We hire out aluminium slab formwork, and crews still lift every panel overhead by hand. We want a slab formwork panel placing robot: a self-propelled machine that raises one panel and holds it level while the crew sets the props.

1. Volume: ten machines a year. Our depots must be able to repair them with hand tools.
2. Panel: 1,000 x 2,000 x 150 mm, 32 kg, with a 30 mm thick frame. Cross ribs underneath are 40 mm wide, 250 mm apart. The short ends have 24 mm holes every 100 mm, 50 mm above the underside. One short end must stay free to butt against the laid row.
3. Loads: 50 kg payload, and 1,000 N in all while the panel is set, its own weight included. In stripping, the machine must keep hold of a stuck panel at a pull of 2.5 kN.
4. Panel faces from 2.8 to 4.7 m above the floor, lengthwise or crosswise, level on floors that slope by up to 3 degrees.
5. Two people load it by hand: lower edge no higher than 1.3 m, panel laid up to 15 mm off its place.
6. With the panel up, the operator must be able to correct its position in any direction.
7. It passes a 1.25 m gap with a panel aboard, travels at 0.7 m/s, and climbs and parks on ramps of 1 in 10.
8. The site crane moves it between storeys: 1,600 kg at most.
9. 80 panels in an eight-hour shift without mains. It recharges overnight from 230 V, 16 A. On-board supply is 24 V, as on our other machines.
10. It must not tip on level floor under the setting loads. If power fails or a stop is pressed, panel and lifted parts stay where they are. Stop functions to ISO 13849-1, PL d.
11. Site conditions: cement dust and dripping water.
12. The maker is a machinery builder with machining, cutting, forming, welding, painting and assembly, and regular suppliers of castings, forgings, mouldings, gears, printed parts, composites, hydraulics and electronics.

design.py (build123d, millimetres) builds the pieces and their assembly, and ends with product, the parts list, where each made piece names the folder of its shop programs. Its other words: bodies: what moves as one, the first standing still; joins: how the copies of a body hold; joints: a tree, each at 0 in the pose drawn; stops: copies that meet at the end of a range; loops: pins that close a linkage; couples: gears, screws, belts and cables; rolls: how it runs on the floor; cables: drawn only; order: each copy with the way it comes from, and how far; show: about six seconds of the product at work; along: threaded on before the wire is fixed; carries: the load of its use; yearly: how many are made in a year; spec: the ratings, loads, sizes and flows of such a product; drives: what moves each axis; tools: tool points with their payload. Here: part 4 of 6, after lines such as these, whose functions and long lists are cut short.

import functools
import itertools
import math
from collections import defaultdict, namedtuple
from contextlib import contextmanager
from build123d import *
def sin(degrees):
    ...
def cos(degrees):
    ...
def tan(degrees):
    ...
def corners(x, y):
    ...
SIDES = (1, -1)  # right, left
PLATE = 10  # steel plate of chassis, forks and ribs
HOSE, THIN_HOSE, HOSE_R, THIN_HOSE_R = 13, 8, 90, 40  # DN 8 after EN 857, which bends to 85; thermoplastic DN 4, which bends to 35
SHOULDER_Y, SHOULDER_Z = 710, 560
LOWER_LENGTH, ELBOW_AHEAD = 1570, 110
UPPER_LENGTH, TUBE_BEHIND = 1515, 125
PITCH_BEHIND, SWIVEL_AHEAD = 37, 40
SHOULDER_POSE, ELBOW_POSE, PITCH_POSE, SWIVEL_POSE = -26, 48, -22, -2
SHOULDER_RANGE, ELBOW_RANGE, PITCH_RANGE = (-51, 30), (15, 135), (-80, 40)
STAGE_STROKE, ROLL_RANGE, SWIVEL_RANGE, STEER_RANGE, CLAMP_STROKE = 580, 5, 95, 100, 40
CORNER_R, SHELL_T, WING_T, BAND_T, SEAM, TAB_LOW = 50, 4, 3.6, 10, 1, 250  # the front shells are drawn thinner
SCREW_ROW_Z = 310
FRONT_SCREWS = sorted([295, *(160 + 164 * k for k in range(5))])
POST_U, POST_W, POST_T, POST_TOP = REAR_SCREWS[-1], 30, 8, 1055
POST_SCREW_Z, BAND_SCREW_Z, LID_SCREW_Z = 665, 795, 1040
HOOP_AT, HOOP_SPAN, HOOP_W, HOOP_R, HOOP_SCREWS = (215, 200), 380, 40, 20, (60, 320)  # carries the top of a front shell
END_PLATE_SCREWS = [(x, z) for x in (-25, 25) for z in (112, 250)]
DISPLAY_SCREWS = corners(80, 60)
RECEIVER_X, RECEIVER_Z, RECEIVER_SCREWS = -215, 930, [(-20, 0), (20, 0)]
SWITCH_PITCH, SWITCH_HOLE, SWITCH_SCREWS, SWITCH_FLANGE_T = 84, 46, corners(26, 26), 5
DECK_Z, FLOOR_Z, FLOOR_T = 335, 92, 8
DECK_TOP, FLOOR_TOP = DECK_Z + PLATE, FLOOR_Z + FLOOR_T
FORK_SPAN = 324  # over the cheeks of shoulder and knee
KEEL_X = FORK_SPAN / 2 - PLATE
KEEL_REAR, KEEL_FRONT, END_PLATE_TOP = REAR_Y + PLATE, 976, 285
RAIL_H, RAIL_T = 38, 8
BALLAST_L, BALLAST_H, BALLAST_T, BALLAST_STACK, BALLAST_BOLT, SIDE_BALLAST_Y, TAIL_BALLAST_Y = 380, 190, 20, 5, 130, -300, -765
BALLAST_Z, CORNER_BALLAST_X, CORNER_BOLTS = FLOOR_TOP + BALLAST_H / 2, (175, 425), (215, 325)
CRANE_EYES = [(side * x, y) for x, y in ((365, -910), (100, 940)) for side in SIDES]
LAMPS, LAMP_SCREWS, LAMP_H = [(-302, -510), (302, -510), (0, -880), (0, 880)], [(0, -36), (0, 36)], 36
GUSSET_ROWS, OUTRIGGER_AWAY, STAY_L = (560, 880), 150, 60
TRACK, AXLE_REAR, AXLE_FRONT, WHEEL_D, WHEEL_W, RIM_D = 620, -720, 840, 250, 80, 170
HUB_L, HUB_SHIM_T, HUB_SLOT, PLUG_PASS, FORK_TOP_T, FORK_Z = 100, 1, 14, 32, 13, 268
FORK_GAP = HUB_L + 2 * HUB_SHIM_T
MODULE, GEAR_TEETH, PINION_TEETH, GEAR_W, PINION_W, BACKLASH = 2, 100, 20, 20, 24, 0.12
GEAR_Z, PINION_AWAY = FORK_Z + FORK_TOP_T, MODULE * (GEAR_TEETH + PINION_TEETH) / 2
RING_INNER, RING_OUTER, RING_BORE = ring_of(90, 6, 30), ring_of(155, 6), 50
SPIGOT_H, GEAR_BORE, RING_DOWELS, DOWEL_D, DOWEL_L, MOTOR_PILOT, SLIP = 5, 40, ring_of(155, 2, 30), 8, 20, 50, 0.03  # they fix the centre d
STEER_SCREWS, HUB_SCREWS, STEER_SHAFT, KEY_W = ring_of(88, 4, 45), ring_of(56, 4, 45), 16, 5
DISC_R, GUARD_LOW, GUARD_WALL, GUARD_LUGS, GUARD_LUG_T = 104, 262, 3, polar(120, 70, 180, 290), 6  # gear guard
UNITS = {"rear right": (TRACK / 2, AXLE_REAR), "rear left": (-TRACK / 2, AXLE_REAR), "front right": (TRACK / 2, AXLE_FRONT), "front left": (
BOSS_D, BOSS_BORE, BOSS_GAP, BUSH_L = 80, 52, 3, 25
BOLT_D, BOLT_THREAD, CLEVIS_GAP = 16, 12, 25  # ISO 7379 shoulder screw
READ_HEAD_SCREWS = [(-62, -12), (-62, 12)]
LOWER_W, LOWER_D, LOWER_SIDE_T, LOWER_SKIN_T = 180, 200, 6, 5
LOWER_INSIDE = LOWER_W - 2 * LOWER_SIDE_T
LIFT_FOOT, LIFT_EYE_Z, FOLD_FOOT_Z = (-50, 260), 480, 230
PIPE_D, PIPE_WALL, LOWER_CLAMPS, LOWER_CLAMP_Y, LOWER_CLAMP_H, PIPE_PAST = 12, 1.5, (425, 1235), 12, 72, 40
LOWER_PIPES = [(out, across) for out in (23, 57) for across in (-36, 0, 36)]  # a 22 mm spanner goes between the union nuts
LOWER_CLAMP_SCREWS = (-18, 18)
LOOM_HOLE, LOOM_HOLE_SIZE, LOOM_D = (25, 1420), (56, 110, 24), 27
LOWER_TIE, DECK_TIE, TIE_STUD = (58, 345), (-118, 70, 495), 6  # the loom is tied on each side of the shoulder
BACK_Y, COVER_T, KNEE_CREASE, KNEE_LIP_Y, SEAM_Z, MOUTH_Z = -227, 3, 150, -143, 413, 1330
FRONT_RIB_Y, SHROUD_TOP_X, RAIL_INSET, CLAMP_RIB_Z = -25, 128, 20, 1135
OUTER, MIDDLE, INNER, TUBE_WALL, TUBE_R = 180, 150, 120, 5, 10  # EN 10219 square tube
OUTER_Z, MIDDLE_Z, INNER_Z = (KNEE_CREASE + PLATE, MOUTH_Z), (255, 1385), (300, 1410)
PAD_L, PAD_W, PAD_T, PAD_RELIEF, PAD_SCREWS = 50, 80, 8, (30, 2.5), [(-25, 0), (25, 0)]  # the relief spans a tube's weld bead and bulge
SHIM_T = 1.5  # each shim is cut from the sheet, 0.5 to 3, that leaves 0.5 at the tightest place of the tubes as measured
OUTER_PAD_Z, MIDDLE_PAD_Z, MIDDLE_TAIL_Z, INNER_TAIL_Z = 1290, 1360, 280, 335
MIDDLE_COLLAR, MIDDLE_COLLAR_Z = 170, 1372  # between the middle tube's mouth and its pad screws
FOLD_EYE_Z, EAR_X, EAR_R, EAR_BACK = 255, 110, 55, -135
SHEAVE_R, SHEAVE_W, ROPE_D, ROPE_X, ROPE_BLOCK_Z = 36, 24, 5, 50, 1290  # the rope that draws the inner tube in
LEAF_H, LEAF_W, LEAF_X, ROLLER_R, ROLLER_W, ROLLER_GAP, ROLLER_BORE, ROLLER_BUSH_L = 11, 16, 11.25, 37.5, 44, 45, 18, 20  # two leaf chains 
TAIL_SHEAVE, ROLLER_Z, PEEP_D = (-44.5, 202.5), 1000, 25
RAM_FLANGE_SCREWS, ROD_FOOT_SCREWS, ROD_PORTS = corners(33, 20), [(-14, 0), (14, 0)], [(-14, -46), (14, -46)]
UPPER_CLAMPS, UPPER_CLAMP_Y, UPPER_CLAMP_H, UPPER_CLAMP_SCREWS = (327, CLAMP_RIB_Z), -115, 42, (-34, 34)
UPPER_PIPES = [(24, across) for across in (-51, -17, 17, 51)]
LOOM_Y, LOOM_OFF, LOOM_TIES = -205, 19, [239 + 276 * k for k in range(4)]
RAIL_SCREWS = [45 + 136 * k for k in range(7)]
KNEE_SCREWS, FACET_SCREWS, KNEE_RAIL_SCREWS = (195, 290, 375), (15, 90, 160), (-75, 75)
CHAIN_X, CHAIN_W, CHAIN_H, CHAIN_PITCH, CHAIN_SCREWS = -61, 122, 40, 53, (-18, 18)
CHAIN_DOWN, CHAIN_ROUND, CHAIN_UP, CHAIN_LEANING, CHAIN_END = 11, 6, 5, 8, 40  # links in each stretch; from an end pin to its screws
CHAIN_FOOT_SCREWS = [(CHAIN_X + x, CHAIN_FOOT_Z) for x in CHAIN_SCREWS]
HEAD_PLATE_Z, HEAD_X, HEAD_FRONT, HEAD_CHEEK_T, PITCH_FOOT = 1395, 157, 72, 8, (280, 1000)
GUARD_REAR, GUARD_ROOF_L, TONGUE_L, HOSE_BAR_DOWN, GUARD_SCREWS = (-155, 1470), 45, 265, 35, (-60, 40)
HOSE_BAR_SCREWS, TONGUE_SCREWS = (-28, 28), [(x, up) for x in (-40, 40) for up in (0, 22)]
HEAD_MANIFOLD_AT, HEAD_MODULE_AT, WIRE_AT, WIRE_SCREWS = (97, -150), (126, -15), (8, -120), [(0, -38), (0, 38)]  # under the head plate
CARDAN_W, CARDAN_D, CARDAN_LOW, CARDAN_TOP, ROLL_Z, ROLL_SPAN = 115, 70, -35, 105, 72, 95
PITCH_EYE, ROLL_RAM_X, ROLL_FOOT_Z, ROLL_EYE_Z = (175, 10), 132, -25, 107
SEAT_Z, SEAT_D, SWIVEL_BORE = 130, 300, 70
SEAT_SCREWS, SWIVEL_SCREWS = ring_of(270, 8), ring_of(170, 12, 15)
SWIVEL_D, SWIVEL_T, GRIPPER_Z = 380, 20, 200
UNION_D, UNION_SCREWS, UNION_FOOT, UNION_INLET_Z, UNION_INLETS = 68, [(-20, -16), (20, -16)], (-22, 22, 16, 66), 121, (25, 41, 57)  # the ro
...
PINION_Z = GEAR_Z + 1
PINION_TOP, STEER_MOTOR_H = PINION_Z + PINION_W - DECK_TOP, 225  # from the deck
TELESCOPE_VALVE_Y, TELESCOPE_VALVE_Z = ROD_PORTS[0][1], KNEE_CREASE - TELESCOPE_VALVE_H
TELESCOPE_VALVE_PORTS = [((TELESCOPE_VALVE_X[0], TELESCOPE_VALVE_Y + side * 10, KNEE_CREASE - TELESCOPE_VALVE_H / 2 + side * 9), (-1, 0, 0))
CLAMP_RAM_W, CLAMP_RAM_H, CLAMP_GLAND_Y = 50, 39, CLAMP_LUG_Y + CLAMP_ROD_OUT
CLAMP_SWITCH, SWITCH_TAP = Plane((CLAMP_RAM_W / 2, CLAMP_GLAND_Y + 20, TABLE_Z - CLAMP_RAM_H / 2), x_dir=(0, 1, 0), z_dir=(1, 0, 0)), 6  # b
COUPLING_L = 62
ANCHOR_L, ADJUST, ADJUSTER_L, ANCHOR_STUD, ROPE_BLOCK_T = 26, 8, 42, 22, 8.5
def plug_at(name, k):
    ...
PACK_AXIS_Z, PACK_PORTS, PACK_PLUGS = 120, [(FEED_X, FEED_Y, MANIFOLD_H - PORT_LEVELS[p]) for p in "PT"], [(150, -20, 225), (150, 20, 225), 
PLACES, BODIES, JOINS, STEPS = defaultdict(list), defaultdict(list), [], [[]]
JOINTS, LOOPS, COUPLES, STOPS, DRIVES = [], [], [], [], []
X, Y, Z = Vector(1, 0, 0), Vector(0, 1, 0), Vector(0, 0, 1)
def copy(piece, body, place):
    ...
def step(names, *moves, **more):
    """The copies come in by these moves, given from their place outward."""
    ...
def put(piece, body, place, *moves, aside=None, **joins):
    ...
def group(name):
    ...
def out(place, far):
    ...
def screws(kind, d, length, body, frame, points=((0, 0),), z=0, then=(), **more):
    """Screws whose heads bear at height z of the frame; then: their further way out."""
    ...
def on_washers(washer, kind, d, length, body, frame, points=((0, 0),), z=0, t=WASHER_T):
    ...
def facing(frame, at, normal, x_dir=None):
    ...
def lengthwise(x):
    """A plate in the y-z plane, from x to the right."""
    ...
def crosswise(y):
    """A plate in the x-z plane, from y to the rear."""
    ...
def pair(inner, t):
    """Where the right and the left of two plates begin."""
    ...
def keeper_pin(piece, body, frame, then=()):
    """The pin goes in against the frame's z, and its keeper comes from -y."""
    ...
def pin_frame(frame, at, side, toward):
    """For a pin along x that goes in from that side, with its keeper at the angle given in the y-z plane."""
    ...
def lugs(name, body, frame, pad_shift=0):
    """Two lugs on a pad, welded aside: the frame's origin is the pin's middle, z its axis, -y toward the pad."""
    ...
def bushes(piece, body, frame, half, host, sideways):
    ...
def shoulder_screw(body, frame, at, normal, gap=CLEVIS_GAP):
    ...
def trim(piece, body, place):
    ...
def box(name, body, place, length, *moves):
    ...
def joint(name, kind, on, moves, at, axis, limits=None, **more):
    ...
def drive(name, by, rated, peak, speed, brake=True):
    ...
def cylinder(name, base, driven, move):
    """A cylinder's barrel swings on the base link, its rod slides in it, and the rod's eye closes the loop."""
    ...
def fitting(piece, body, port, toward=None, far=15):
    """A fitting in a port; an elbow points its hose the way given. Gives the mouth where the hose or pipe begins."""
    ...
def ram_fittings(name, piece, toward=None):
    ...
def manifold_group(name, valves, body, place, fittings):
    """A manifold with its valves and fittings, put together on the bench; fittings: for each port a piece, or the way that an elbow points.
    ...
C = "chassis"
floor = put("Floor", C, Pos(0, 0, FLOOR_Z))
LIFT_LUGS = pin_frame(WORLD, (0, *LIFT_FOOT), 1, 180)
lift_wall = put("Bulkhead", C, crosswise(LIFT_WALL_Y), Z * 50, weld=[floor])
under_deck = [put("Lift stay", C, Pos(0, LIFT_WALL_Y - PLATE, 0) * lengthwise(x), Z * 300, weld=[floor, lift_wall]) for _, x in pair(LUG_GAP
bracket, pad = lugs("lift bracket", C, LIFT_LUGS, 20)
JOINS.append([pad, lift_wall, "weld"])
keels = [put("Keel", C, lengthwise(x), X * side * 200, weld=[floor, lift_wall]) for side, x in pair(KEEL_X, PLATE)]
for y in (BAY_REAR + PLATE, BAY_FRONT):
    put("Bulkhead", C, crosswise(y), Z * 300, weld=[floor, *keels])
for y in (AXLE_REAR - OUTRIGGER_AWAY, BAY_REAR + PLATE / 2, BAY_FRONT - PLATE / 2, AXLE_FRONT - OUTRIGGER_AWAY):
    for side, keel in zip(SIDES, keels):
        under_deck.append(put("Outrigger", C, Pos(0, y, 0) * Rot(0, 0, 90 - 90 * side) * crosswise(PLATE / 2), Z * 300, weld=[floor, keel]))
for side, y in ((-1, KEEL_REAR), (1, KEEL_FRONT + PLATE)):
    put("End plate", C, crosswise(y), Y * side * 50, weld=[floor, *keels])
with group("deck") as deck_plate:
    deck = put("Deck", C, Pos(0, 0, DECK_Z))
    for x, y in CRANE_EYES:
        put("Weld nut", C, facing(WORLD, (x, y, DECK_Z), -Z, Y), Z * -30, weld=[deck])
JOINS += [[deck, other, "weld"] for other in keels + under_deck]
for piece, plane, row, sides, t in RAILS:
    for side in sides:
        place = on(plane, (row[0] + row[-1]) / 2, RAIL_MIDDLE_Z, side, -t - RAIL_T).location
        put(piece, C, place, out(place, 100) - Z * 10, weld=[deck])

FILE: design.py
for side, x in pair(KEEL_X, PLATE):
    cheek = put("Shoulder cheek", C, Pos(0, SHOULDER_Y, SHOULDER_Z) * lengthwise(x), Z * 100, weld=[deck])
    for y in GUSSET_ROWS:
        put("Gusset", C, Pos(side * FORK_SPAN / 2, y, DECK_TOP) * Rot(0, 0, 90 - 90 * side) * crosswise(PLATE / 2), Z * 150, weld=[deck, cheek])
    post = on(REAR_SKIRT_SIDE, POST_U, 0, side)
    put("Hood post", C, Plane(post.origin, x_dir=post.z_dir, z_dir=-post.x_dir).location, Z * 100, weld=[deck])
    put("Front hoop", C, Pos(side * HOOP_AT[0], HOOP_AT[1], 0) * Rot(0, 0, 90 - side * (90 - HOOP_HEADING)) * crosswise(0), Z * 100, weld=[deck])
put("Switch plate", C, SWITCH_PLATE.location, Z * 100, weld=[deck])
for x, y in PILLARS:
    put("Pillar", C, Pos(x, y, DECK_TOP), Z * 100, weld=[deck])
put("Loom post", C, Pos(0, DECK_TIE[1], DECK_TOP) * lengthwise(DECK_TIE[0] + LOOM_OFF), Z * 100, weld=[deck])

# ---- crane and lashing eyes, reached under the lid and in the boom's slot
step([copy("Eye bolt", C, Pos(x, y, DECK_TOP)) for x, y in CRANE_EYES], Z * 40)

# ---- ballast, far back
for side in SIDES:
    stack = facing(WORLD, (side * KEEL_X, TAIL_BALLAST_Y, BALLAST_Z), X * -side, Y * -side)
    for k in range(BALLAST_STACK):
        put("Ballast plate", C, stack * Pos(0, 0, k * BALLAST_T), Z * -250)
    bolts = [(s * BALLAST_BOLT, 0) for s in SIDES]
    screws("Cap screw", 10, 130, C, facing(stack, (0, 0, -PLATE), -Z, X), bolts)
    for x, y in bolts:
        put("Nut M10", C, stack * Pos(x, y, BALLAST_STACK * BALLAST_T), out(stack, 35), way(stack, -x, 0, 0) * 100, Z * -200)
    stack = facing(WORLD, (side * FORK_SPAN / 2, SIDE_BALLAST_Y, BALLAST_Z), X * side, Y * side)
    for k in range(BALLAST_STACK):
        put("Ballast plate", C, stack * Pos(0, 0, k * BALLAST_T), out(stack, 350))
    screws("Cap screw", 10, 110, C, stack, bolts, BALLAST_STACK * BALLAST_T)
    stack = facing(WORLD, (0, AXLE_REAR - OUTRIGGER_AWAY - PLATE / 2, BALLAST_Z), -Y, X * side)
    for k in range(BALLAST_STACK):
        put("Corner ballast", C, stack * Pos(0, 0, (k + 0.5) * BALLAST_T), X * side * 350)
    screws("Cap screw", 10, 110, C, stack, [(x, 0) for x in CORNER_BOLTS], BALLAST_STACK * BALLAST_T)

# ---- wheel units; from here on, screws in threads of metal go in with medium thread locker
TYRES = []
for corner, (x, y) in UNITS.items():
    fork, wheel, pinion = f"{corner} fork", f"{corner} wheel", f"{corner} pinion"
    unit = Pos(x, y, 0) * Rot(0, 0, 180 if x > 0 else 0)  # the cable leaves toward the middle
    axle = unit * Pos(0, 0, WHEEL_D / 2) * lengthwise(0)
    put("Gear guard", C, guard_place(x, y), Z * -350)
    screws("Cap screw", 5, 14, C, facing(guard_place(x, y), (0, 0, DECK_Z - GUARD_LUG_T), -Z, X), GUARD_LUGS)
    with group(f"{corner} unit") as wheel_unit:
        top = put("Fork top", fork, unit * Pos(0, 0, FORK_Z))
        for _, z in pair(FORK_GAP / 2, PLATE):
            put("Fork leg", fork, axle * Pos(0, 0, z), Z * -50, weld=[top])
        gear = put("Steering gear", fork, unit * Pos(0, 0, GEAR_Z), Z * 30)
        with group(f"{corner} slewing ring") as slewing:  # dowelled on the bench, with the outer ring on the anvil, so that the balls carry none of the force
            step([copy("Slewing inner ring", fork, unit * Pos(0, 0, RING_Z)), ring := copy("Slewing outer ring", C, unit * Pos(0, 0, RING_Z))])
            for u, v in RING_DOWELS:
                put("Dowel", C, unit * Pos(u, v, DECK_TOP - DOWEL_L), Z * 20, press=[ring])
        step(slewing, Z * 40)
        screws("Cap screw", 10, 50, fork, facing(unit, (0, 0, FORK_Z), -Z, X), RING_INNER)
        with group(f"{corner} hub") as hub:
            step(motor := [copy("Hub drive stator", fork, axle), rim := copy("Hub drive rotor", wheel, axle)])
            drive(f"{corner} wheel", motor, 150, 300, 370)
            TYRES.append([f"{corner} wheel", put("Tyre", wheel, axle, out(axle, 120), press=[rim])])
        step(hub, Z * -250)
        for _, z in pair(HUB_L / 2, HUB_SHIM_T):
            put("Hub shim", fork, axle * Pos(0, 0, z), Z * -200)
        for side in SIDES:
            screws("Cap screw", 8, 20, fork, facing(axle, (0, 0, side * (FORK_GAP / 2 + PLATE)), Z * side, X), HUB_SCREWS)
    step(wheel_unit, Z * -400)
    screws("Cap screw", 10, 30, C, Pos(x, y, DECK_TOP), RING_OUTER, then=[Z * PILLAR_H, Y * math.copysign(400, y)])
    motor_place = Pos(*pinion_at(x, y), DECK_TOP)
    shaft_place = motor_place * Rot(0, 0, pinion_heading(x, y) * (1 + GEAR_TEETH / PINION_TEETH) + 180 / PINION_TEETH)
    with group(f"{corner} steering") as steering:
        step(motor := [copy("Steering motor", C, motor_place), copy("Steering shaft", pinion, shaft_place)])
        small = put("Steering pinion", pinion, shaft_place * Pos(0, 0, PINION_TOP - PINION_W), Z * -40)
        end = facing(shaft_place, (0, 0, PINION_TOP - PINION_W), -Z)
        put("Shaft washer", pinion, end, Z * -10)
        screws("Cap screw", 8, 16, pinion, end, z=2)
    step(steering, Z * 100)
    screws("Cap screw", 6, 18, C, motor_place, STEER_SCREWS, 10)
    joint(f"{corner} steer", "hinge", C, fork, (x, y, RING_Z), Z, (-STEER_RANGE, STEER_RANGE))
    joint(f"{corner} wheel", "hinge", fork, wheel, (x, y, WHEEL_D / 2), ACROSS)
    joint(f"{corner} pinion", "hinge", C, pinion, (*pinion_at(x, y), PINION_Z), Z)
    COUPLES.append({"follows": f"{corner} pinion", "drive": f"{corner} steer", "ratio": -GEAR_TEETH / PINION_TEETH, "between": [small, gear]})
    drive(f"{corner} steer", motor, 150, 300, 30)

# ---- lift cylinder and lamps
lift = cylinder("Lift", C, "lower boom", out(RAMS["Lift"].place, 400))
keeper_pin("Lug pin", C, LIFT_LUGS)
LIFT_MOUTHS = ram_fittings("Lift", "Hose end")
for x, y in LAMPS:
    put("Lamp", C, Pos(x, y, FLOOR_Z), Z * -60)
    screws("Button screw", 5, 12, C, facing(WORLD, (x, y, FLOOR_Z), -Z, X), LAMP_SCREWS, FOOT_T)

# ---- supply and controls
for x, y in LAMP_HOLES:
    put("Grommet", C, Pos(x, y, DECK_Z), Z * 20)
put("Cable tie", C, facing(Pos(DECK_TIE), (LOOM_OFF, 0, 0), -X, Z), X * -30)
EARTH = Pos(*EARTH_AT, DECK_TOP)
on_washers("Earth lug", "Cap screw", 6, 12, C, EARTH)
BATTERY, CHARGER, PACK, BASE_MANIFOLD = (Pos(*at, DECK_TOP) for at in (BATTERY_AT, CHARGER_AT, PACK_AT, BASE_MANIFOLD_AT))
with group("power pack") as pack_unit:
    put("Power pack", C, PACK)
    FEED_MOUTHS = [fitting("Pipe stud", C, facing(PACK, at, Y), far=150) for at in PACK_PORTS]
step(pack_unit, Z * 450)
screws("Cap screw", 8, 20, C, PACK, PACK_SCREWS, 9)
with group("piped manifold") as piped:
    fitted, BASE_PORTS, BASE_MOUTHS = manifold_group("base manifold", 4, C, BASE_MANIFOLD, ["Hose end"] * 6 + [X, X, "Pipe stud", "Pipe stud", Y, Vector(0, cos(10), sin(10))])
    step(fitted)
    for k, start in enumerate(FEED_MOUTHS, 1):  # cutting rings under union nuts
        JOINS.append([put("Feed pipe", C, Pos(start.position), X * 20, crimp=[f"Pipe stud-{k + 2}"]), f"Pipe stud-{k}", "crimp"])
step(piped, Y * 25, X * -70, Z * 800)
on_washers("Washer", "Cap screw", 8, 100, C, BASE_MANIFOLD, manifold_screws(4), MANIFOLD_H)
box("Charger", C, CHARGER, 14)
box("Battery", C, BATTERY, 14)
box("Traction driver", C, Pos(*FRONT_DRIVER_AT, DECK_TOP), 14)
ISOLATOR, INLET = (SWITCH_PLATE.location * Pos(side * SWITCH_PITCH / 2, 0, 0) for side in SIDES)
for piece, place in (("Isolator", ISOLATOR), ("Charge inlet", INLET)):
    put(piece, C, place, out(place, 60))
    screws("Cap screw", 5, 10, C, place, SWITCH_SCREWS, SWITCH_FLANGE_T)
with group("hood wall") as partition:
    sheet = put("Hood wall", C, crosswise(WALL_Y))
    for place in ON_LID_FRONT:
        put("Clinch nut M6", C, facing(place.location, (0, 0, -SHELL_T - COVER_T), -Z), place.z_dir * -20, press=[sheet])
step(partition, Z * 700)
screws("Cap screw", 6, 12, C, Pos(0, WALL_Y - 25, DECK_TOP + COVER_T), [(x, 0) for x in WALL_SCREWS])
for side in SIDES:
    trim("Edge trim", C, crosswise(WALL_Y) * Pos(side * sum(WALL_WINDOW[:2]) / 2, sum(WALL_WINDOW[2:4]) / 2, 0))
step([copy("Rubber buffer", C, Pos(x, y, DECK_TOP + PILLAR_H)) for x, y in PILLARS], Z * 20)
PLATE_TOP = BOX * Pos(0, 0, BOX_T + BOX_PLATE_T)
LID_SEATS = [facing(BOX, (side * BOX_W / 2, y, BOX_SCREW_Z), X * side) for side in SIDES for y in BOX_LID_SCREWS]
with group("control box") as cabinet:
    case = put("Control box", C, BOX)
    for seat in LID_SEATS:
        put("Clinch nut M5", C, facing(seat, (0, 0, -BOX_T), -Z), out(seat, -20), press=[case])
    put("Mounting plate", C, BOX * Pos(0, 0, BOX_T), Z * 200)
step(cabinet, Z * 100)
on_washers("Washer", "Cap screw", 8, 20, C, PLATE_TOP, BOX_FEET)
for x, y in BOX_SLOTS:
    trim("Slot trim", C, BOX * Pos(x, y, 0))
for name, x, y in IN_BOX:
    box(name, C, PLATE_TOP * Pos(x, y, 0), 10)
BOARD = PLATE_TOP * Pos(*BOARD_AT, 0)
step([copy("Board spacer", C, BOARD * Pos(x, y, 0)) for x, y in BOARD_SCREWS], Z * 20)
put("Node board", C, BOARD * Pos(0, 0, BOARD_LIFT), Z * 25)
screws("Cap screw", 3, 12, C, BOARD, BOARD_SCREWS, BOARD_LIFT + BOARD_T)
put("Control box lid", C, facing(BOX, (0, 0, BOX_H + BOX_T + BOX_R), -Z, X), Z * 60)
for seat in LID_SEATS:
    screws("Button screw", 5, 8, C, seat, z=BOX_T)

# ---- lower boom
L = "lower boom"
LIFT_EYE_LUGS = pin_frame(LOWER, (0, LIFT_EYE_Y, LIFT_EYE_Z), 1, 0)
FOLD_FOOT_LUGS = pin_frame(LOWER, (0, FOLD_FOOT_Y, FOLD_FOOT_Z), 1, 180)
BOSSES = [("Boom boss", LOWER * lengthwise(0), KEEL_X), ("Elbow boss", LOWER * Pos(0, ELBOW_AHEAD, LOWER_LENGTH) * lengthwise(0), EAR_X)]


def pipe_run(body, frame, piece, clamp, wall_x, y, heights, layout, h, screw_rows, screw_l, reduced=()):
    """Pipes in two clamps on a link's left flank, with a hose coupling on each end; reduced: the pipes that go on in thin hose. Gives the hoses' lower and upper mouths."""
    places = [frame * Pos(-wall_x, y, z) * Rot(0, 0, 180) for z in heights]
    length, mouths = heights[1] - heights[0] + 2 * PIPE_PAST, []
    with group(f"{piece.lower()}s") as bundle:
        clamps = [put(clamp, body, places[0])]
        pipes = [put(piece, body, places[0] * Pos(u, v, -PIPE_PAST), out(frame, 80), clamp=clamps) for u, v in layout]
        put(clamp, body, places[1], out(frame, 80), clamp=pipes)
        for k, (name, (u, v)) in enumerate(zip(pipes, layout)):
            ends = [facing(places[0], (u, v, z), Z * side) for side, z in ((-1, -PIPE_PAST), (1, length - PIPE_PAST))]
            for end, coupling in zip(ends, ("Hose coupling", "Reducing coupling" if k in reduced else "Hose coupling")):
                put(coupling, body, end, out(end, 25), crimp=[name])  # a cutting ring under a union nut
            mouths.append([end * Pos(0, 0, COUPLING_L) for end in ends])
    step(bundle, X * -100)
    for place in places:
        screws("Cap screw", 6, screw_l, body, facing(place, (h, 0, 0), X, Y), [(v, 0) for v in screw_rows])
    return mouths


with group("lower boom") as lower_boom:
    right, left = (LOWER * lengthwise(x) for _, x in pair(LOWER_INSIDE / 2, LOWER_SIDE_T))
    sides = [put("Lower side", L, right)]
    front = put("Lower front", L, LOWER * crosswise(LOWER_D / 2), X * -100, weld=sides)
    bracket, pad = lugs("lift eye bracket", L, LIFT_EYE_LUGS)
    step(bracket, X * -200)
    JOINS += [[pad, front, "weld"], [pad, sides[0], "weld"]]
    back = put("Lower back", L, LOWER, X * -200, weld=sides)
    sides.append(put("Lower side", L, left, X * -100, weld=[front, back, pad]))
    bracket, pad = lugs("fold foot bracket", L, FOLD_FOOT_LUGS)
    step(bracket, way(LOWER, 0, 1, 0) * 50)
    JOINS.append([pad, front, "weld"])
    bosses = [put(piece, L, place * Pos(0, 0, BOSS_GAP - fork_x), X * 320, weld=sides) for piece, place, fork_x in BOSSES]
    for boss, (_, place, fork_x) in zip(bosses, BOSSES):
        bushes("Boom bush", L, place, fork_x - BOSS_GAP, boss, Y * -200)
        put("Encoder ring", L, place * Pos(0, 0, fork_x - 15), X * 40, glue=[boss])
    put("Cable tie", L, facing(LOWER, (-LOWER_INSIDE / 2, *LOWER_TIE), X, Y), X * 45, way(LOWER, 0, -1, 0) * 250)
    for place in (right, left):
        trim("Loom trim", L, place * Pos(*LOOM_HOLE, 0))
    LOWER_MOUTHS = pipe_run(L, LOWER, "Lower pipe", "Lower pipe clamp", LOWER_W / 2, LOWER_CLAMP_Y, LOWER_CLAMPS, LOWER_PIPES, LOWER_CLAMP_H, LOWER_CLAMP_SCREWS, 80)
step(lower_boom, out(RAMS["Lift"].place, 600))


def read_head(body, frame, fork_x):
    place = frame * lengthwise(fork_x)
    put("Read head", body, place, way(frame, 0, -1, 0) * 150)
    screws("Cap screw", 5, 16, body, place, READ_HEAD_SCREWS, PLATE)


keeper_pin("Boom pin", C, pin_frame(WORLD, (0, SHOULDER_Y, SHOULDER_Z), 1, -90))
keeper_pin("Lug pin", L, LIFT_EYE_LUGS)
read_head(C, Pos(0, SHOULDER_Y, SHOULDER_Z), KEEL_X)
fold = cylinder("Fold", L, "upper boom", way(LOWER, 0, 1, 0) * 200)
keeper_pin("Lug pin", L, FOLD_FOOT_LUGS)
FOLD_MOUTHS = ram_fittings("Fold", "Hose end")

# ---- upper boom and telescope
U, M, H = "upper boom", "middle tube", "head"
ALONG, AHEAD = out(UPPER, 1), way(UPPER, 0, 1, 0)
FOLD_EYE_LUGS = pin_frame(UPPER, (0, FOLD_EYE_Y, FOLD_EYE_Z), 1, 180)
TELESCOPE_ELBOWS = way(UPPER, 0, sin(FACET), -cos(FACET))  # down along the knee cover


def tail_pads(body, size, z):
    pads = []
    for face in tube_faces(size / 2, z):
        seat = TUBES * face.location
        put("Pad shim", body, seat, out(seat, 20))
        pads.append(put("Tail pad", body, seat * Pos(0, 0, SHIM_T), out(seat, 20)))
        screws("Sunk screw", 5, 14, body, seat, PAD_SCREWS, SHIM_T + PAD_T - PAD_SINK)
    return pads


def mouth_pads(body, size, z, **more):
    for face in tube_faces(size / 2, z):
        seat = TUBES * face.location
        put("Pad shim", body, seat * Pos(0, 0, -TUBE_WALL - SHIM_T), ALONG * 70, out(seat, 40), **more)
        with group(f"mouth pad {len(PLACES['Mouth pad']) + 1}") as fitted:
            pad = put("Mouth pad", body, seat * Pos(0, 0, -TUBE_WALL - SHIM_T - PAD_T))
            for x, y in PAD_SCREWS:
                put("Insert", body, seat * Pos(x, y, -TUBE_WALL - SHIM_T), out(seat, 10), press=[pad])
        step(fitted, ALONG * 70, out(seat, 40), **more)
        screws("Button screw", 5, 12, body, seat, PAD_SCREWS, then=[out(seat, 200)], **more)


with group("upper boom") as upper_boom:
    outer_tube = put("Outer tube", U, TUBES)
    base = put("Boom base", U, TUBES * Pos(0, 0, KNEE_CREASE), ALONG * -50, weld=[outer_tube])
    bracket, pad = lugs("fold eye bracket", U, FOLD_EYE_LUGS)
    step(bracket, AHEAD * 50)
    JOINS.append([pad, outer_tube, "weld"])
    ribs = [put(piece, U, TUBES * Pos(0, 0, z), ALONG * (MOUTH_Z + 30 - z), weld=[outer_tube]) for piece, z in (("Seam rib", SEAM_Z - PLATE), ("Clamp rib", CLAMP_RIB_Z - PLATE / 2), ("Mouth collar", MOUTH_Z - PLATE))]
    for side, x in pair(EAR_X, PLATE):
        put("Elbow ear", U, UPPER * lengthwise(x), X * side * 80, weld=[base, ribs[0]])
    for side, x in pair(KEEL_X, PLATE):
        put("Knee cheek", U, UPPER * lengthwise(x), X * side * 50, weld=[base, ribs[0]])
        put("Shroud rail", U, UPPER * Pos(on_rail(0, side)[0], BACK_Y + RAIL_T, SEAM_Z) * Rot(0, -side * TAPER, 0) * crosswise(0), AHEAD * -50, weld=ribs)
    put("Knee rail", U, UPPER * Pos(0, 0, KNEE_SCREWS[0]) * crosswise(BACK_Y + RAIL_T), AHEAD * -50, weld=["Knee cheek-1", "Knee cheek-2"])
    with group("stages") as stages:  # chained and roped on the bench, where both ends of each can be reached
        middle_tube = put("Middle tube", M, TUBES)
        put("Middle collar", M, TUBES * Pos(0, 0, MIDDLE_COLLAR_Z), ALONG * 50, weld=[middle_tube])
        tail = put("Middle tail", M, TUBES * Pos(0, 0, MIDDLE_Z[0] - PLATE), ALONG * -50, weld=[middle_tube])
        for piece, x in (("Sheave lug", ROPE_X - CLEVIS_OUT), ("Sheave lug tapped", ROPE_X + CLEVIS_GAP / 2)):
            put(piece, M, TUBES * Pos(0, *TAIL_SHEAVE) * lengthwise(x), ALONG * -50, weld=[tail])
        with group("telescope cylinder") as pusher:
            step(telescope := [copy("Telescope rod", U, TUBES), copy("Telescope barrel", M, TUBES)])
            with group("chain roller") as roller:
                place = TUBES * Pos(0, 0, ROLLER_Z) * lengthwise(-ROLLER_W / 2)
                wheel = put("Chain roller", "chain roller", place)
                for side, z in pair(ROLLER_W / 2 - ROLLER_BUSH_L, ROLLER_BUSH_L):
                    put("Roller bush", "chain roller", place * Pos(0, 0, ROLLER_W / 2 + z), X * side * 30, press=[wheel])
            step(roller, AHEAD * 100)
            shoulder_screw(M, TUBES, (0, 0, ROLLER_Z), -X, ROLLER_GAP)
            joint("chain roller", "hinge", M, "chain roller", spot(TUBES, 0, 0, ROLLER_Z), ACROSS)
        step(pusher, ALONG * 1300)
        screws("Cap screw", 8, 25, M, facing(TUBES, (0, 0, MIDDLE_Z[0] - PLATE), -Z, X), RAM_FLANGE_SCREWS)
        with group("inner tube") as inner:
            inner_tube = put("Inner tube", H, TUBES)
            inner_tail = put("Inner tail", H, TUBES * Pos(0, 0, INNER_Z[0] - PLATE), ALONG * -50, weld=[inner_tube])
            head_plate = put("Head plate", H, TUBES * Pos(0, 0, HEAD_PLATE_Z), ALONG * 80, weld=[inner_tube])
            for side, x in pair(INNER / 2, HEAD_CHEEK_T):
                put("Head cheek", H, TUBES * lengthwise(x), X * side * 150, weld=[inner_tube, head_plate])
            for x, y in LEAF_ENDS:
                put("Chain anchor", H, TUBES * Pos(x, y, INNER_Z[0]), ALONG * 1200)
                put("Nut M10", H, facing(TUBES, (x, y, INNER_Z[0] - PLATE), -Z, X), ALONG * -30)
            WIRE_SENSOR = facing(TUBES, (*WIRE_AT, HEAD_PLATE_Z), -Z, X)
            put("Draw wire sensor", H, WIRE_SENSOR, ALONG * -60)
            screws("Cap screw", 4, 12, H, WIRE_SENSOR, WIRE_SCREWS, FOOT_T)
            box("Head module", H, facing(TUBES, (*HEAD_MODULE_AT, HEAD_PLATE_Z), -Z, Y), 12, ALONG * -60)
            put("Rope anchor", H, facing(TUBES, (*BACK_ANCHOR, INNER_Z[0] - PLATE), -Z), ALONG * -20)  # led up through the middle tail's hole: the loose rope reaches 100 past the tube's mouth
            tail_pads(H, INNER, INNER_TAIL_Z)
        step(inner, ALONG * 1200)
        mouth_pads(M, MIDDLE, MIDDLE_PAD_Z, aside={name: ALONG * 150 for name in BODIES[H]})
        put("Sheave", "tail sheave", TUBES * Pos(ROPE_X, *TAIL_SHEAVE) * lengthwise(-SHEAVE_W / 2), AHEAD * -100)  # with the rope laid in its groove
        shoulder_screw(M, TUBES, (ROPE_X, *TAIL_SHEAVE), -X)
        joint("tail sheave", "hinge", M, "tail sheave", spot(TUBES, ROPE_X, *TAIL_SHEAVE), ACROSS)
        tail_pads(M, MIDDLE, MIDDLE_TAIL_Z)
        rope_seat = facing(TUBES, (ROPE_X + 6, -OUTER / 2, ROPE_BLOCK_Z), -Y, X)
        put("Rope block", U, rope_seat * Pos(0, 0, -TUBE_WALL), out(rope_seat, 30))  # it rides in on the rope, along the middle tube's back
        step([copy("Chain adjuster", U, TUBES * Pos(x, y, OUTER_Z[0] + ADJUST)) for x, y in LEAF_FEET], ALONG * -60)  # pinned to the chains; cords lead them to their holes
    step(stages, ALONG * 1300)
    screws("Button screw", 6, 12, U, rope_seat, [(0, z) for z in ROPE_BLOCK_SCREWS])
    screws("Cap screw", 8, 25, U, facing(TUBES, (0, 0, KNEE_CREASE), -Z, X), ROD_FOOT_SCREWS)
    for x, y in LEAF_FEET:  # the adjusters are screwed in from below: they share the load between the chains, and tension the rope
        put("Nut M10", U, facing(TUBES, (x, y, KNEE_CREASE), -Z, X), ALONG * -40)
    mouth_pads(U, OUTER, OUTER_PAD_Z, aside={name: ALONG * (300 if body == H else 150) for body in (M, H, "chain roller", "tail sheave") for name in BODIES[body]})
    with group("telescope valve") as holding:
        put("Telescope valve", U, TUBES)
        TELESCOPE_MOUTHS = [fitting("Hose elbow", U, facing(TUBES, at, outward), TELESCOPE_ELBOWS) for at, outward in TELESCOPE_VALVE_PORTS]
    step(holding, ALONG * -200)
    step([copy("Hollow screw", U, facing(TUBES, (x, y, TELESCOPE_VALVE_Z), -Z, X)) for x, y in ROD_PORTS], ALONG * -80)
step(upper_boom, ALONG * 400)
keeper_pin("Elbow pin", U, pin_frame(UPPER, (0, 0, 0), 1, 90))
keeper_pin("Lug pin", U, FOLD_EYE_LUGS, [AHEAD * 200])
read_head(U, UPPER, EAR_X)

BACK = facing(UPPER, (0, BACK_Y, 0), -Y, X)
TIES = [facing(UPPER, (-shroud_x(max(z, SEAM_Z)), LOOM_Y, z), (-1, 0, tan(TAPER) * (z > SEAM_Z)), -Y) for z in LOOM_TIES]
with group("shroud") as shroud:
    sheet = put("Shroud", U, BACK)
    for x, z in CHAIN_FOOT_SCREWS:
        put("Clinch nut M5", U, facing(BACK, (x, z, 0), -Z), AHEAD * 20, press=[sheet])
    for place in TIES[1:]:
        put("Clinch nut M5", U, facing(place, (0, 0, -COVER_T), -Z), out(place, -20), press=[sheet])
step(shroud, AHEAD * -250)
screws("Button screw", 5, 10, U, BACK, [on_rail(along, side) for along in RAIL_SCREWS for side in SIDES], COVER_T)
put("Knee cover", U, UPPER, AHEAD * -150)
screws("Button screw", 5, 10, U, BACK, KNEE_COVER_SCREWS, COVER_T)
screws("Button screw", 5, 10, U, facing(UPPER, (0, BACK_Y, KNEE_CREASE), (0, -cos(FACET), -sin(FACET)), X), [(side * KNEE_X, -down) for side in SIDES for down in FACET_SCREWS], COVER_T)
put("Wire anchor", U, BACK * Pos(WIRE_AT[0], SEAM_Z - PLATE / 2, COVER_T), AHEAD * -30)
UPPER_MOUTHS = pipe_run(U, UPPER, "Upper pipe", "Upper pipe clamp", FORK_SPAN / 2, UPPER_CLAMP_Y, UPPER_CLAMPS, UPPER_PIPES, UPPER_CLAMP_H, UPPER_CLAMP_SCREWS, 50, (2, 3))
for place in TIES:
    put("Cable tie", U, place, out(place, 60))
LINKS = [TUBES * Pos(at) * Rot(180 - heading, 0, 0) for at, heading in zip(CHAIN_PINS, CHAIN_HEADINGS)]
LINK_BODIES = [f"chain {k + 1}" for k in range(len(LINKS))]
put("Chain foot", U, TUBES * Pos(CHAIN_START), AHEAD * -60)
for piece, body, place in [*(("Chain link", *link) for link in zip(LINK_BODIES, LINKS)), ("Chain head", H, TUBES * Pos(CHAIN_PINS[-1]) * Rot(-TONGUE_LEAN, 0, 180))]:
    step([copy(piece, body, place)], in_place="opened")  # its cheeks are sprung over the studs of the last one
screws("Button screw", 5, 12, U, BACK, CHAIN_FOOT_SCREWS, COVER_T + 6)


def chain_bends(headings):
    return [b - a for a, b in zip([0, *headings], headings)]


# ---- on the head
HEAD_MANIFOLD = facing(TUBES, (*HEAD_MANIFOLD_AT, HEAD_PLATE_Z), -Z, X)
fitted, _, HEAD_MOUTHS = manifold_group("head manifold", 2, H, HEAD_MANIFOLD, ["Port plug" if k in (3, 6, 7) else "Port adapter" for k in range(9)])
step(fitted, AHEAD * -200)

on_washers("Washer", "Cap screw", 8, 100, H, HEAD_MANIFOLD, manifold_screws(2), MANIFOLD_H)

# ---- wrist
K, S, G = "cardan", "swivel seat", "gripper"
with group("cardan") as cardan:
    cross = put("Cardan block", K, CARDAN)
    for piece, x in (("Pitch lever", -CLEVIS_OUT), ("Pitch lever tapped", CLEVIS_GAP / 2)):
        put(piece, K, CARDAN * lengthwise(x), Y * 50, weld=[cross])
    for piece, y in (("Roll arm", -CLEVIS_GAP / 2), ("Roll arm tapped", CLEVIS_OUT)):
        put(piece, K, CARDAN * crosswise(y), X * 50, weld=[cross])
    bushes("Wrist bush", K, CARDAN * lengthwise(0), CARDAN_W / 2, cross, Z * -100)
    bushes("Wrist bush", K, CARDAN * Pos(0, 0, ROLL_Z) * crosswise(0), CARDAN_D / 2, cross, Z * 100)
step(cardan, ALONG * 200)
keeper_pin("Head pin", H, pin_frame(TUBES, (0, -PITCH_BEHIND, UPPER_LENGTH), -1, -90))
pitch = cylinder("Pitch", H, K, way(RAMS["Pitch"].place, 0, 1, 0) * 200)
keeper_pin("Head pin", H, pin_frame(TUBES, (0, *PITCH_FOOT), 1, 100))
shoulder_screw(K, CARDAN, (0, *PITCH_EYE), -X)
PITCH_MOUTHS = ram_fittings("Pitch", "Hose end")
with group("swivel") as swivel_unit:
    seat = put("Swivel seat", S, WRIST * Pos(0, 0, SEAT_Z))
    for y in (ROLL_SPAN / 2, PLATE - ROLL_SPAN / 2):
        put("Roll fork", S, CARDAN * Pos(0, 0, ROLL_Z) * crosswise(y), Z * -50, weld=[seat])
    for piece, y in (("Roll lug", -CLEVIS_GAP / 2), ("Roll lug tapped", CLEVIS_OUT)):
        put(piece, S, CARDAN * Pos(ROLL_RAM_X, 0, ROLL_EYE_Z) * crosswise(y), Z * -50, weld=[seat])
    step([copy("Union stator", S, WRIST), copy("Union rotor", G, GRIPPER * Pos(0, 0, -GRIPPER_Z))], Z * 50)
    screws("Cap screw", 6, 20, S, facing(WRIST, (0, 0, SEAT_Z), -Z, -X), UNION_SCREWS)
    step(swivel := [copy("Swivel housing", S, WRIST), copy("Swivel ring", G, GRIPPER * Pos(0, 0, -GRIPPER_Z))], Z * 120)
    step([copy("Seat screw", S, facing(WRIST, (0, 0, SEAT_Z), -Z, X) * Pos(x, y)) for x, y in SEAT_SCREWS], Z * -(SEAT_SCREW_L + 5))
step(swivel_unit, Z * 150)
keeper_pin("Roll pin", S, facing(CARDAN, (0, 0, ROLL_Z), Y, X))
roll = cylinder("Roll", K, S, Vector(120, 0, -18))
shoulder_screw(K, CARDAN, (ROLL_RAM_X, 0, ROLL_FOOT_Z), -Y)
shoulder_screw(S, CARDAN, (ROLL_RAM_X, 0, ROLL_EYE_Z), -Y)
ROLL_MOUTHS = ram_fittings("Roll", "Port adapter")
with group("guard") as guard:
    put("Head guard", H, TUBES)
    seat = TUBES * TONGUE.location * Pos(0, -HOSE_BAR_DOWN, 0)
    put("Hose bar", H, seat, out(seat, -20))
    screws("Button screw", 5, 10, H, seat, [(x, 0) for x in HOSE_BAR_SCREWS], COVER_T)
step(guard, AHEAD * -400)
for side in SIDES:
    screws("Button screw", 5, 10, H, facing(TUBES, (side * (HEAD_X + COVER_T), 0, HEAD_PLATE_Z + PLATE / 2), X * side, Y), [(y, 0) for y in GUARD_SCREWS])
screws("Button screw", 5, 8, H, TUBES * TONGUE.location, [(x, up - CHAIN_END_DOWN) for x, up in TONGUE_SCREWS], COVER_T)

# ---- gripper
TABLE = GRIPPER * Pos(0, 0, TABLE_TOP)
ENDS = {"far": GRIPPER, "near": GRIPPER * Rot(0, 0, 180)}
RAM_FRAMES, CLAMPS_OPEN = {end: GRIPPER * Pos(0, y, 0) * Rot(0, 0, 180) for end, y in RAM_ORIGINS.items()}, way(GRIPPER, 0, -1, 0)
with group("gripper") as gripper:
    hub_plate = put("Hub plate", G, GRIPPER)
    for i, j in corners(1, 1):
        put("Hub rib", G, facing(GRIPPER, (i * DIAMOND[0] / 2, j * DIAMOND[1] / 2, 0), Vector(i * DIAMOND[1], j * DIAMOND[0], 0), Vector(j * DIAMOND[0], -i * DIAMOND[1], 0)), Z * -40, weld=[hub_plate])
    tube_z, rail_x = HUB_PLATE_T + FRAME_TUBE / 2, (FRAME_W - FRAME_TUBE) / 2
    rails = [put("Frame rail", G, frame * Pos(rail_x, 0, tube_z) * crosswise(0), Z * 60, weld=[hub_plate]) for frame in ENDS.values()]
    ties = [put("Frame tie", G, GRIPPER * Pos(0, side * BAY_Y, tube_z) * lengthwise(0), Z * 60, weld=rails) for side in SIDES]
    for frame in ENDS.values():
        put("Frame end", G, frame * Pos(0, (FRAME_L - FRAME_TUBE) / 2, tube_z) * lengthwise(0), Z * 60, weld=rails)
    with group("table") as table:
        top = put("Gripper table", G, GRIPPER * Pos(0, 0, TABLE_Z))
        for d, z, side in ((6, TABLE_Z, -1), (5, TABLE_TOP, 1)):
            step(nuts := [copy(f"Clinch nut M{d}", G, facing(GRIPPER, (x, y, z), Z * side)) for x, y in TABLE_NUTS[d]], Z * side * 20)
            JOINS += [[nut, top, "press"] for nut in nuts]
    step(table, Z * 40)
    JOINS += [[top, rail, "weld"] for rail in rails]
    for y in GUIDE_ROWS:
        put("Side guide", G, TABLE * crosswise(y + GUIDE_T / 2), Z * 40, weld=[top])
    for tie, y in zip(ties, (BAY_Y, -BAY_Y)):
        for x in TIE_PASSES:
            put("Cable bush", G, facing(GRIPPER, (x, y, tube_z), Y * y), way(GRIPPER, 0, y, 0) * 60, way(GRIPPER, 0, 0, -1) * 80, snap=[tie])
    for x, y in LOCATORS:
        put("Rubber mount", G, TABLE * Pos(x, y, 0), Z * 30)
        put("Locating block", G, TABLE * Pos(x, y, MOUNT_FITTED), Z * 30)
        step([copy("Block sleeve", G, TABLE * Pos(u, v, 0)) for u, v in moved(LOCATOR_SCREWS, x, y)], Z * 40)
        on_washers("Block washer", "Button screw", 6, 30, G, TABLE * Pos(x, y, MOUNT_FITTED + LOCATOR_FLOOR), LOCATOR_SCREWS)
    for name, x, y in ON_TABLE:
        box(name, G, TABLE * Pos(x, y, 0), 8)
    box("Clamp valve", G, TABLE * Pos(*CLAMP_VALVE_AT, 0), 14)
    for (end, frame), piece, opens in zip(ENDS.items(), ("Inner slide", "Clamp slide"), (-1, 1)):
        slide, ram_frame = f"{end} slide", RAM_FRAMES[end]
        with group(f"{end} clamp cylinder") as closer:
            step(clamp := [copy("Clamp barrel", G, ram_frame), copy("Clamp rod", slide, ram_frame)])
            box("Clamp switch", G, place := ram_frame * CLAMP_SWITCH.location, FOOT_T + SWITCH_TAP, out(place, 30))
        step(closer, Z * -60)
        screws("Cap screw", 5, 45, G, facing(ram_frame, (0, CLAMP_RAM_Y, TABLE_Z - CLAMP_RAM_H), -Z, X), CLAMP_RAM_SCREWS)
        step([copy("Glide washer", G, frame * Pos(x, y, TABLE_TOP)) for x, y in BUTTONS], Z * 20)
        with group(slide) as tray_unit:
            put(piece, slide, frame * Pos(0, 0, SLIDE_Z))
            back = facing(frame, (0, JAW_FACE[opens] + opens * JAW_T, 0), Y * opens, X * -opens)
            for side in SIDES:
                put("Jaw", slide, frame * Pos(side * JAW_X, JAW_FACE[opens] + opens * JAW_T / 2, 0) * Rot(0, 0, 90 - 90 * side) * crosswise(0), Z * 60)
                put("Lock pin", slide, facing(frame, (side * LOCK_X, JAW_FACE[opens], PANEL_Z + PANEL_HOLE_Z), Y * -opens), out(back, -30))
            screws("Button screw", 6, 20, slide, back, [(side * LOCK_X, PANEL_Z + PANEL_HOLE_Z) for side in SIDES])
            screws("Sunk screw" if opens > 0 else "Button screw", 6, 16, slide, back, JAW_SCREWS, SLIDE_T)
        step(tray_unit, Z * 80)
        step([copy("Guide button", G, facing(frame, (x, y, TABLE_TOP + BUTTON_NECK + BUTTON_HEAD), -Z)) for x, y in BUTTONS], Z * 20)
        screws("Button screw", 6, 25, G, frame, BUTTONS, TABLE_TOP + BUTTON_NECK + BUTTON_HEAD)
        screws("Bolt", 6, 20, slide, facing(ram_frame, (0, CLAMP_LUG_Y - SLIDE_T, CLAMP_ROD_Z), -Y))
        joint(f"{end} clamp", "slide", G, slide, spot(ram_frame, 0, CLAMP_LUG_Y, CLAMP_ROD_Z), CLAMPS_OPEN, (0, CLAMP_STROKE))
        STOPS.append({"joint": f"{end} clamp", "at": CLAMP_STROKE, "between": clamp})  # the piston bottoms, so that the oil's force stays in the cylinder
        drive(f"{end} clamp", clamp, 500, 700, 30)
step(gripper, Z * 100)
screws("Cap screw", 10, 25, G, GRIPPER, SWIVEL_SCREWS, HUB_PLATE_T)
put("Union driver", G, GRIPPER * Pos(0, 0, HUB_PLATE_T), Z * 60)
for d, points in ((4, UNION_SHOULDER_SCREWS), (5, DRIVER_SCREWS)):
    screws("Cap screw", d, 8, G, GRIPPER, points, HUB_PLATE_T + DRIVER_T)


# ---- covers
def stop_button(name, t=SHELL_T):
    place = STOP_PLACES[name]
    put("Stop button", C, place.location, place.z_dir * 50)
    put("Panel nut", C, facing(place.location, (0, 0, -t), -Z), place.z_dir * -50)


def cover_screws(length, places):
    for place in places:
        on_washers("Washer", "Button screw", 8, length, C, place.location)


with group("rear cover") as rear_cover:
    shell = put("Rear shell", C, WORLD)
    put("Rear band", C, WORLD, Z * 650, glue=[shell])
    for hand, side in (("right", 1), ("left", -1)):
        put(f"Rear skirt {hand}", C, WORLD, Z * -250, glue=[shell])
    put("Lid seal", C, WORLD, Z * 30, glue=[shell])
    stop_button("rear")
step(rear_cover, Z * 1000)
cover_screws(16, ON_SHELL)
cover_screws(25, ON_BAND)
cover_screws(20, [on(REAR_SKIRT_END, x, z, out=BAND_T) for x, z in END_PLATE_SCREWS[2:]])
with group("hood lid") as lid:
    put("Hood lid", C, WORLD)
    display = put("Display", C, DISPLAY.location, DISPLAY.z_dir * 30)
    put("Display glass", C, DISPLAY.location, DISPLAY.z_dir * 30, glue=[display])
    screws("Cap screw", 4, 8, C, facing(DISPLAY.location, (0, 0, -SHELL_T), -Z, X), DISPLAY_SCREWS)
    put("Receiver", C, RECEIVER.location, Z * 50)
    screws("Cap screw", 5, 12, C, facing(RECEIVER.location, (0, 0, -SHELL_T), -Z, X), RECEIVER_SCREWS)
    stop_button("lid")
step(lid, Z * 220, Y * -1100)
for place in ON_LID_FRONT:
    on_washers("Block washer", "Button screw", 6, 14, C, place.location)
cover_screws(16, [on(LID_SIDE, POST_U, LID_SCREW_Z, side) for side in SIDES])
for hand, side in (("right", 1), ("left", -1)):
    with group(f"{hand} front cover") as wing:
        shell = put(f"Front shell {hand}", C, WING_PLACE[side].location)
        put(f"Front band {hand}", C, WORLD, X * side * 50, glue=[shell])
        put(f"Front skirt {hand}", C, WORLD, Vector(side * 50, 50, 0), glue=[shell])
        stop_button(hand, WING_T)
    step(wing, Vector(side * 400, 40, 0))
    cover_screws(25, [on(FRONT_SIDE, FRONT_SCREWS[0], SCREW_ROW_Z, side, BAND_T)])
    cover_screws(16, [on(FRONT_SIDE, u, SCREW_ROW_Z, side) for u in FRONT_SCREWS[1:]] + [on_hoop(along, side) for along in HOOP_SCREWS])
NOSE = facing(WORLD, (0, KEEL_FRONT + PLATE, 0), Y, -X)
put("Nose panel", C, NOSE, Y * 60)
cover_screws(20, [Plane(NOSE * Pos(x, z, BAND_T)) for x, z in END_PLATE_SCREWS])
put("Slab panel", G, GRIPPER * Pos(PANEL_X, 0, PANEL_Z), Z * 200, aside={name: CLAMPS_OPEN * CLAMP_STROKE for end in ENDS for name in BODIES[f"{end} slide"]})

# ---- the boom's axes. Shoulder and elbow are rated at 160 bar (peak 200), lifting on their shortest levers, 193 and 108 mm; the others by their relief valves.
# A cylinder's brake is its holding valve, and a clamp's is its spring
joint("shoulder", "hinge", C, L, LOWER.position, ACROSS, travel(SHOULDER_RANGE, SHOULDER_POSE))
joint("elbow", "hinge", L, U, UPPER.position, ACROSS, travel(ELBOW_RANGE, ELBOW_POSE))
joint("telescope", "slide", U, M, TUBES.position, ALONG, (0, STAGE_STROKE))
joint("second stage", "slide", M, H, TUBES.position, ALONG, (0, STAGE_STROKE))
joint("pitch", "hinge", H, K, CARDAN.position, ACROSS, travel(PITCH_RANGE, PITCH_POSE))
joint("side tilt", "hinge", K, S, spot(CARDAN, 0, 0, ROLL_Z), Y, (-ROLL_RANGE, ROLL_RANGE))
joint("swivel", "hinge", S, G, GRIPPER.position, Z, travel((-SWIVEL_RANGE, SWIVEL_RANGE), SWIVEL_POSE))
for before, body, place, bent in zip([U, *LINK_BODIES], LINK_BODIES, LINKS, chain_bends(CHAIN_HEADINGS)):
    joint(body, "hinge", before, body, place.position, ACROSS, travel((-3, 33), bent), limp=True)
LOOPS.append({"between": [LINK_BODIES[-1], H], "at": spot(TUBES, *CHAIN_PINS[-1]), "axis": ACROSS})
COUPLES.append({"follows": "second stage", "drive": "telescope", "ratio": 1, "cable": True})  # out by two chains, back by a rope
drive("shoulder", lift, 12300, 15400, 5)
drive("elbow", fold, 6600, 8300, 6)
drive("telescope", telescope, 10000, 12000, 100)
drive("pitch", pitch, 800, 1050, 10)
drive("side tilt", roll, 400, 900, 3)
drive("swivel", swivel, 150, 300, 15)


# ================================================================ hoses, cables and ropes
POWER, MOTOR, SIGNAL = 12, 9, 6  # 50 mm2 or a hybrid motor cable; 2 x 6 mm2; signal and CAN


def course(frame, stops):
    """The points of a route, and the ways between them. A stop is a corner, or a terminal, of which only the position counts."""
    points = [spot(frame, *stop) if isinstance(stop, tuple) else stop for stop in stops]
    points = [p.position if isinstance(p, Location) else p for p in points]
    return points, [(b - a).normalized() for a, b in zip(points, points[1:])]


def on_body(body, marks):
    return [[body, p, along] for k, (p, along) in enumerate(marks) if k == 0 or (p - marks[k - 1][0]).length > 1]


def leg(body, frame, *stops, reach=60):
    """A stretch of cable that moves with one body; bends begin at reach from their corner."""
    points, ways = course(frame, stops)
    rooms = [(b - a).length / (1 + (0 < k < len(ways) - 1)) for k, (a, b) in enumerate(zip(points, points[1:]))]
    marks = [(points[0], ways[0])]
    for k, corner in enumerate(points[1:-1]):
        near = min(reach, rooms[k], rooms[k + 1])
        marks += [(corner - ways[k] * near, ways[k]), (corner + ways[k + 1] * near, ways[k + 1])]
    return on_body(body, [*marks, (points[-1], ways[-1])])


def run(body, frame, *stops, r=HOSE_R):
    """A stretch of hose that moves with one body: straight, with an arc of radius r at each corner."""
    points, ways = course(frame, stops)
    marks = [(points[0], ways[0])]
    for corner, a, b in zip(points[1:], ways, ways[1:]):
        half = a.get_angle(b) / 2
        apex = [(corner + (b - a).normalized() * r * (1 / cos(half) - 1), (a + b).normalized())] if half > 20 else []
        marks += [(corner - a * r * tan(half), a), *apex, (corner + b * r * tan(half), b)]
    return on_body(body, [*marks, (points[-1], ways[-1])])


def cable(d, *legs, finish="black rubber"):
    """Between two legs it hangs free."""
    CABLES.append({"d": d, "finish": finish, "through": [mark for marks in legs for mark in marks]})


def leave(place, far):
    return [place.position, spot(place, 0, 0, far)]


def enter(place, far):
    return leave(place, far)[::-1]


def plug(name, k, number=1):
    return PLACES[name][number - 1] * Pos(plug_at(name, k))


def over(place, z):
    return (place.position.X, place.position.Y, z)


def behind(place, side=0):
    """The terminals at the back of a switch."""
    return facing(place, (0, side * POWER, -40), -Z)


def terminal(k):
    return BOARD * Pos(*BOARD_TERMINALS[k], BOARD_LIFT + BOARD_T + 8)


def jumper(d, a, b, **more):
    cable(d, leg(C, WORLD, a, over(a, IN_LID), over(b, IN_LID), b), **more)


def from_box(start, opening, x, z=UNDER_BOX):
    """Up from a plug in the control box, across, and down through a slot in its floor."""
    u, v = BOX_SLOTS[opening]
    return [start, over(start, IN_LID), (u + x, BOX_Y + v, IN_LID), (u + x, BOX_Y + v, z)]


def in_chain(x):
    """Through the energy chain, so far right of its middle."""
    return [[body, spot(place, x, 0, CHAIN_PITCH / 2), out(place, 1)] for body, place in zip(LINK_BODIES, LINKS)]


def into_chain(x):
    return TUBES * Pos(CHAIN_START) * Pos(x, 0, 0)


def out_of_chain(x):
    return facing(TUBES * TONGUE.location, (x, -CHAIN_END_DOWN - CHAIN_END, -CHAIN_OFF), Y)


# Rails
#   24 V 250 A: battery with terminal fuse -> isolator -> 250 A fuse -> two contactors in series -> pump driver (200 A), two traction drivers (2 x 100 A each),
#     and by the fuse block two steering drivers (40 A each) and the swivel's own driver (15 A). The computer shares 200 A among the four hub motors, and stops
#     the pump while they take over 50. The return runs from the pump driver, the block's negative bus and the front traction driver by the rear one's stud to the battery.
#   24 V 20 A, regulated: 250 A fuse -> fuse block (25 A) -> converter -> safety controller, computer, display, node board, both modules, sensors and lamps.
#   230 V 16 A: inlet -> charger -> battery, 50 A; the inlet's earth goes to the charger, and by a wire of its own to a stud on the bare deck.
# Stop circuit: four stop buttons and the receiver, in two channels -> safety controller -> both contactor coils and the main valve.
#   With the contactors open the spring brakes of all four wheels close, the holding valves keep the boom, and the springs keep the jaws on the panel.
# Drive inhibit: the inlet's pilot switch and the charger's interlock contact each go to an input of the safety controller, which keeps the contactors open while
#   a plug is in or mains is on. The battery's management reports by CAN to the computer.
# Motors: pump by two power cables from the pump driver; each hub motor, with its brake and encoder, by a hybrid cable from the traction driver
#   of its axle; each steering motor likewise from the steering driver of its side; the swivel by the loom, and by a CAN cable from the head module.
# Valves: lift, fold, telescope and pitch from the node board in the control box, which measures their currents; side tilt and the clamps' feed from the head module;
#   the clamp valve's seat valves from the gripper module. A jaw opens only while the safety controller drives both, and one cable or output that fails opens none:
#   the feed valve's second port is plugged, and the drain goes by a check valve to the tank gallery.
#   The safety controller switches the telescope valve's low relief on while the boom is within 45 degrees of upright, so that stripping pulls 2.5 kN at the most.
#   By the read heads and the draw wire it keeps the wrist within 3.0 m of the body's middle, so that 1000 N on the panel don't tip the machine.
# Sensors: the read heads of shoulder and elbow and both modules lie on the safety controller's own CAN, and the lift cylinder's pressure sensors on its inputs.
#   Head module: draw wire and the wrist's two stroke sensors, two channels each. Gripper module, by the rotary union's slip ring: two distance sensors,
#   two clamp switches, and the inclinometer by CAN.
# No fan: air rises through the floor slots and wall vents of the control box.
CABLES, RED, GREY, ORANGE = [], "#b3261e rubber", "#6b6e72 rubber", "#e0731e rubber"
FUSE_IN, FUSE_OUT, SWITCHED, RETURN = plug("Main fuse", 1), plug("Main fuse", 0), plug("Contactor", 0, 2), plug("Traction driver", 3, 2)
STOP_PLUG, LAMP_PLUG, SAFE_BUS = (plug("Safety controller", k) for k in (6, 7, 8))

# ---- supply
cable(POWER, leg(C, WORLD, *leave(plug("Battery", 3), 45), (200, -640, 680), (200, -440, 670), *enter(behind(ISOLATOR, 1), 55)), finish=RED)
cable(POWER, leg(C, WORLD, *from_box(FUSE_IN, 3, 45, 590), (200, -400, 590), *enter(behind(ISOLATOR, -1), 75)), finish=RED)
cable(POWER, leg(C, WORLD, *from_box(RETURN, 0, 50, 680), *enter(plug("Battery", 0), 45)))
cable(POWER, leg(C, WORLD, *leave(plug("Charger", 0), 235), (70, -300, 680), *enter(plug("Battery", 2), 45)), finish=RED)
cable(MOTOR, leg(C, WORLD, *leave(behind(INLET, 1), 60), (262, -420, 565), (300, -220, 560), *enter(plug("Charger", 2), 110)), finish=ORANGE)
for a, b in ((FUSE_OUT, plug("Contactor", 0)), (plug("Contactor", 2), plug("Contactor", 2, 2)), (SWITCHED, plug("Pump driver", 0)), (SWITCHED, plug("Traction driver", 4, 2))):
    jumper(POWER, a, b, finish=RED)
jumper(POWER, RETURN, plug("Pump driver", 1))
for k, a in enumerate((FUSE_OUT, SWITCHED, RETURN)):
    jumper(POWER, a, plug("Fuse block", k), finish=RED if k < 2 else "black rubber")
for d, k, opening, x, finish in ((POWER, 4, 1, -50, RED), (POWER, 3, 0, 35, "black rubber"), (SIGNAL, 2, 0, 22, GREY)):  # on to the front axle's driver
    cable(d, leg(C, WORLD, *from_box(plug("Traction driver", k, 2), opening, x, 650), (plug("Traction driver", k).position.X, FRONT_DRIVER_AT[1], 650), plug("Traction driver", k)), finish=finish)
for k, b in enumerate((plug("Converter", 0), plug("Steering driver", 2), plug("Steering driver", 1, 2)), 3):
    jumper(MOTOR, plug("Fuse block", k), b)
cable(4, leg(C, WORLD, *leave(behind(INLET, -1), 20), (315, EARTH_AT[1] + 70, 450), *enter(facing(EARTH, (0, 24, 3), Y), 46), reach=30), finish="#9fb82c rubber")
for b in (plug("Safety controller", 0), terminal("supply")):
    jumper(SIGNAL, plug("Converter", 1), b)
jumper(SIGNAL, plug("Converter", 2), plug("Computer", 0))

# ---- motors
def down_fork(corner):
    """From over a slewing ring's bore to the hub drive; it twists over this length as the wheel steers."""
    x, y = UNITS[corner]
    return leg(f"{corner} fork", Pos(x, y, 0) * Rot(0, 0, 180 if x > 0 else 0), (0, 0, 320), (0, 0, FORK_Z + 2), (100, 0, FORK_Z + 2), (100, 0, WHEEL_D / 2), (HUB_L / 2, 0, WHEEL_D / 2), reach=38)


for k, slot_x in ((0, -30), (1, 5)):
    cable(POWER, leg(C, WORLD, *from_box(plug("Pump driver", 3 + k), 1, slot_x, 655 - 15 * k), *enter(PACK * Pos(PACK_PLUGS[k]), 85 - 15 * k)), finish=ORANGE)
for k, (hand, side) in enumerate((("left", -1), ("right", 1))):
    x, y = UNITS[f"rear {hand}"]
    cable(POWER, leg(C, WORLD, *from_box(plug("Traction driver", k, 2), k, side * 50, 665), (x, y, 665), (x, y, 420)), down_fork(f"rear {hand}"), finish=ORANGE)
    x, y = UNITS[f"front {hand}"]
    cable(POWER, leg(C, WORLD, *leave(plug("Traction driver", k), 200 + 15 * k), (side * 195, -480, 610 + 15 * k), (side * 195, -250, 610 + 15 * k), (side * 272, -130, 610), (side * 272, -30, 470),
                     (side * 290, 300, 470), (side * 262, 560, 520), (x, y, 520), (x, y, 420)), down_fork(f"front {hand}"), finish=ORANGE)
    rear, front = (Pos(*pinion_at(x, axle), DECK_TOP + STEER_MOTOR_H + PLUG_H) for axle in (AXLE_REAR, AXLE_FRONT))
    cable(MOTOR, leg(C, WORLD, *from_box(plug("Steering driver", 3 * k, k + 1), k, side * 32), *enter(rear, 60)), finish=ORANGE)
    cable(MOTOR, leg(C, WORLD, *from_box(plug("Steering driver", 1 + k, k + 1), 2 + k, side * 58, 630), (side * 270, -120, 630), (side * 270, -30, 500), (side * 285, 300, 500), (side * 270, 560, 560),
                     (side * 310, 760, 630), *enter(front, 50)), finish=ORANGE)

# ---- stop circuit, CAN and lamps
for number in (1, 2):
    jumper(SIGNAL, plug("Safety controller", 1 + number), plug("Contactor", 1, number), finish=GREY)
BUS = [plug("Safety controller", 1), plug("Computer", 2), plug("Steering driver", 0, 2), plug("Pump driver", 2), plug("Traction driver", 2, 2), plug("Steering driver", 3), terminal("bus")]
for a, b in zip(BUS, BUS[1:]):
    jumper(SIGNAL, a, b, finish=GREY)
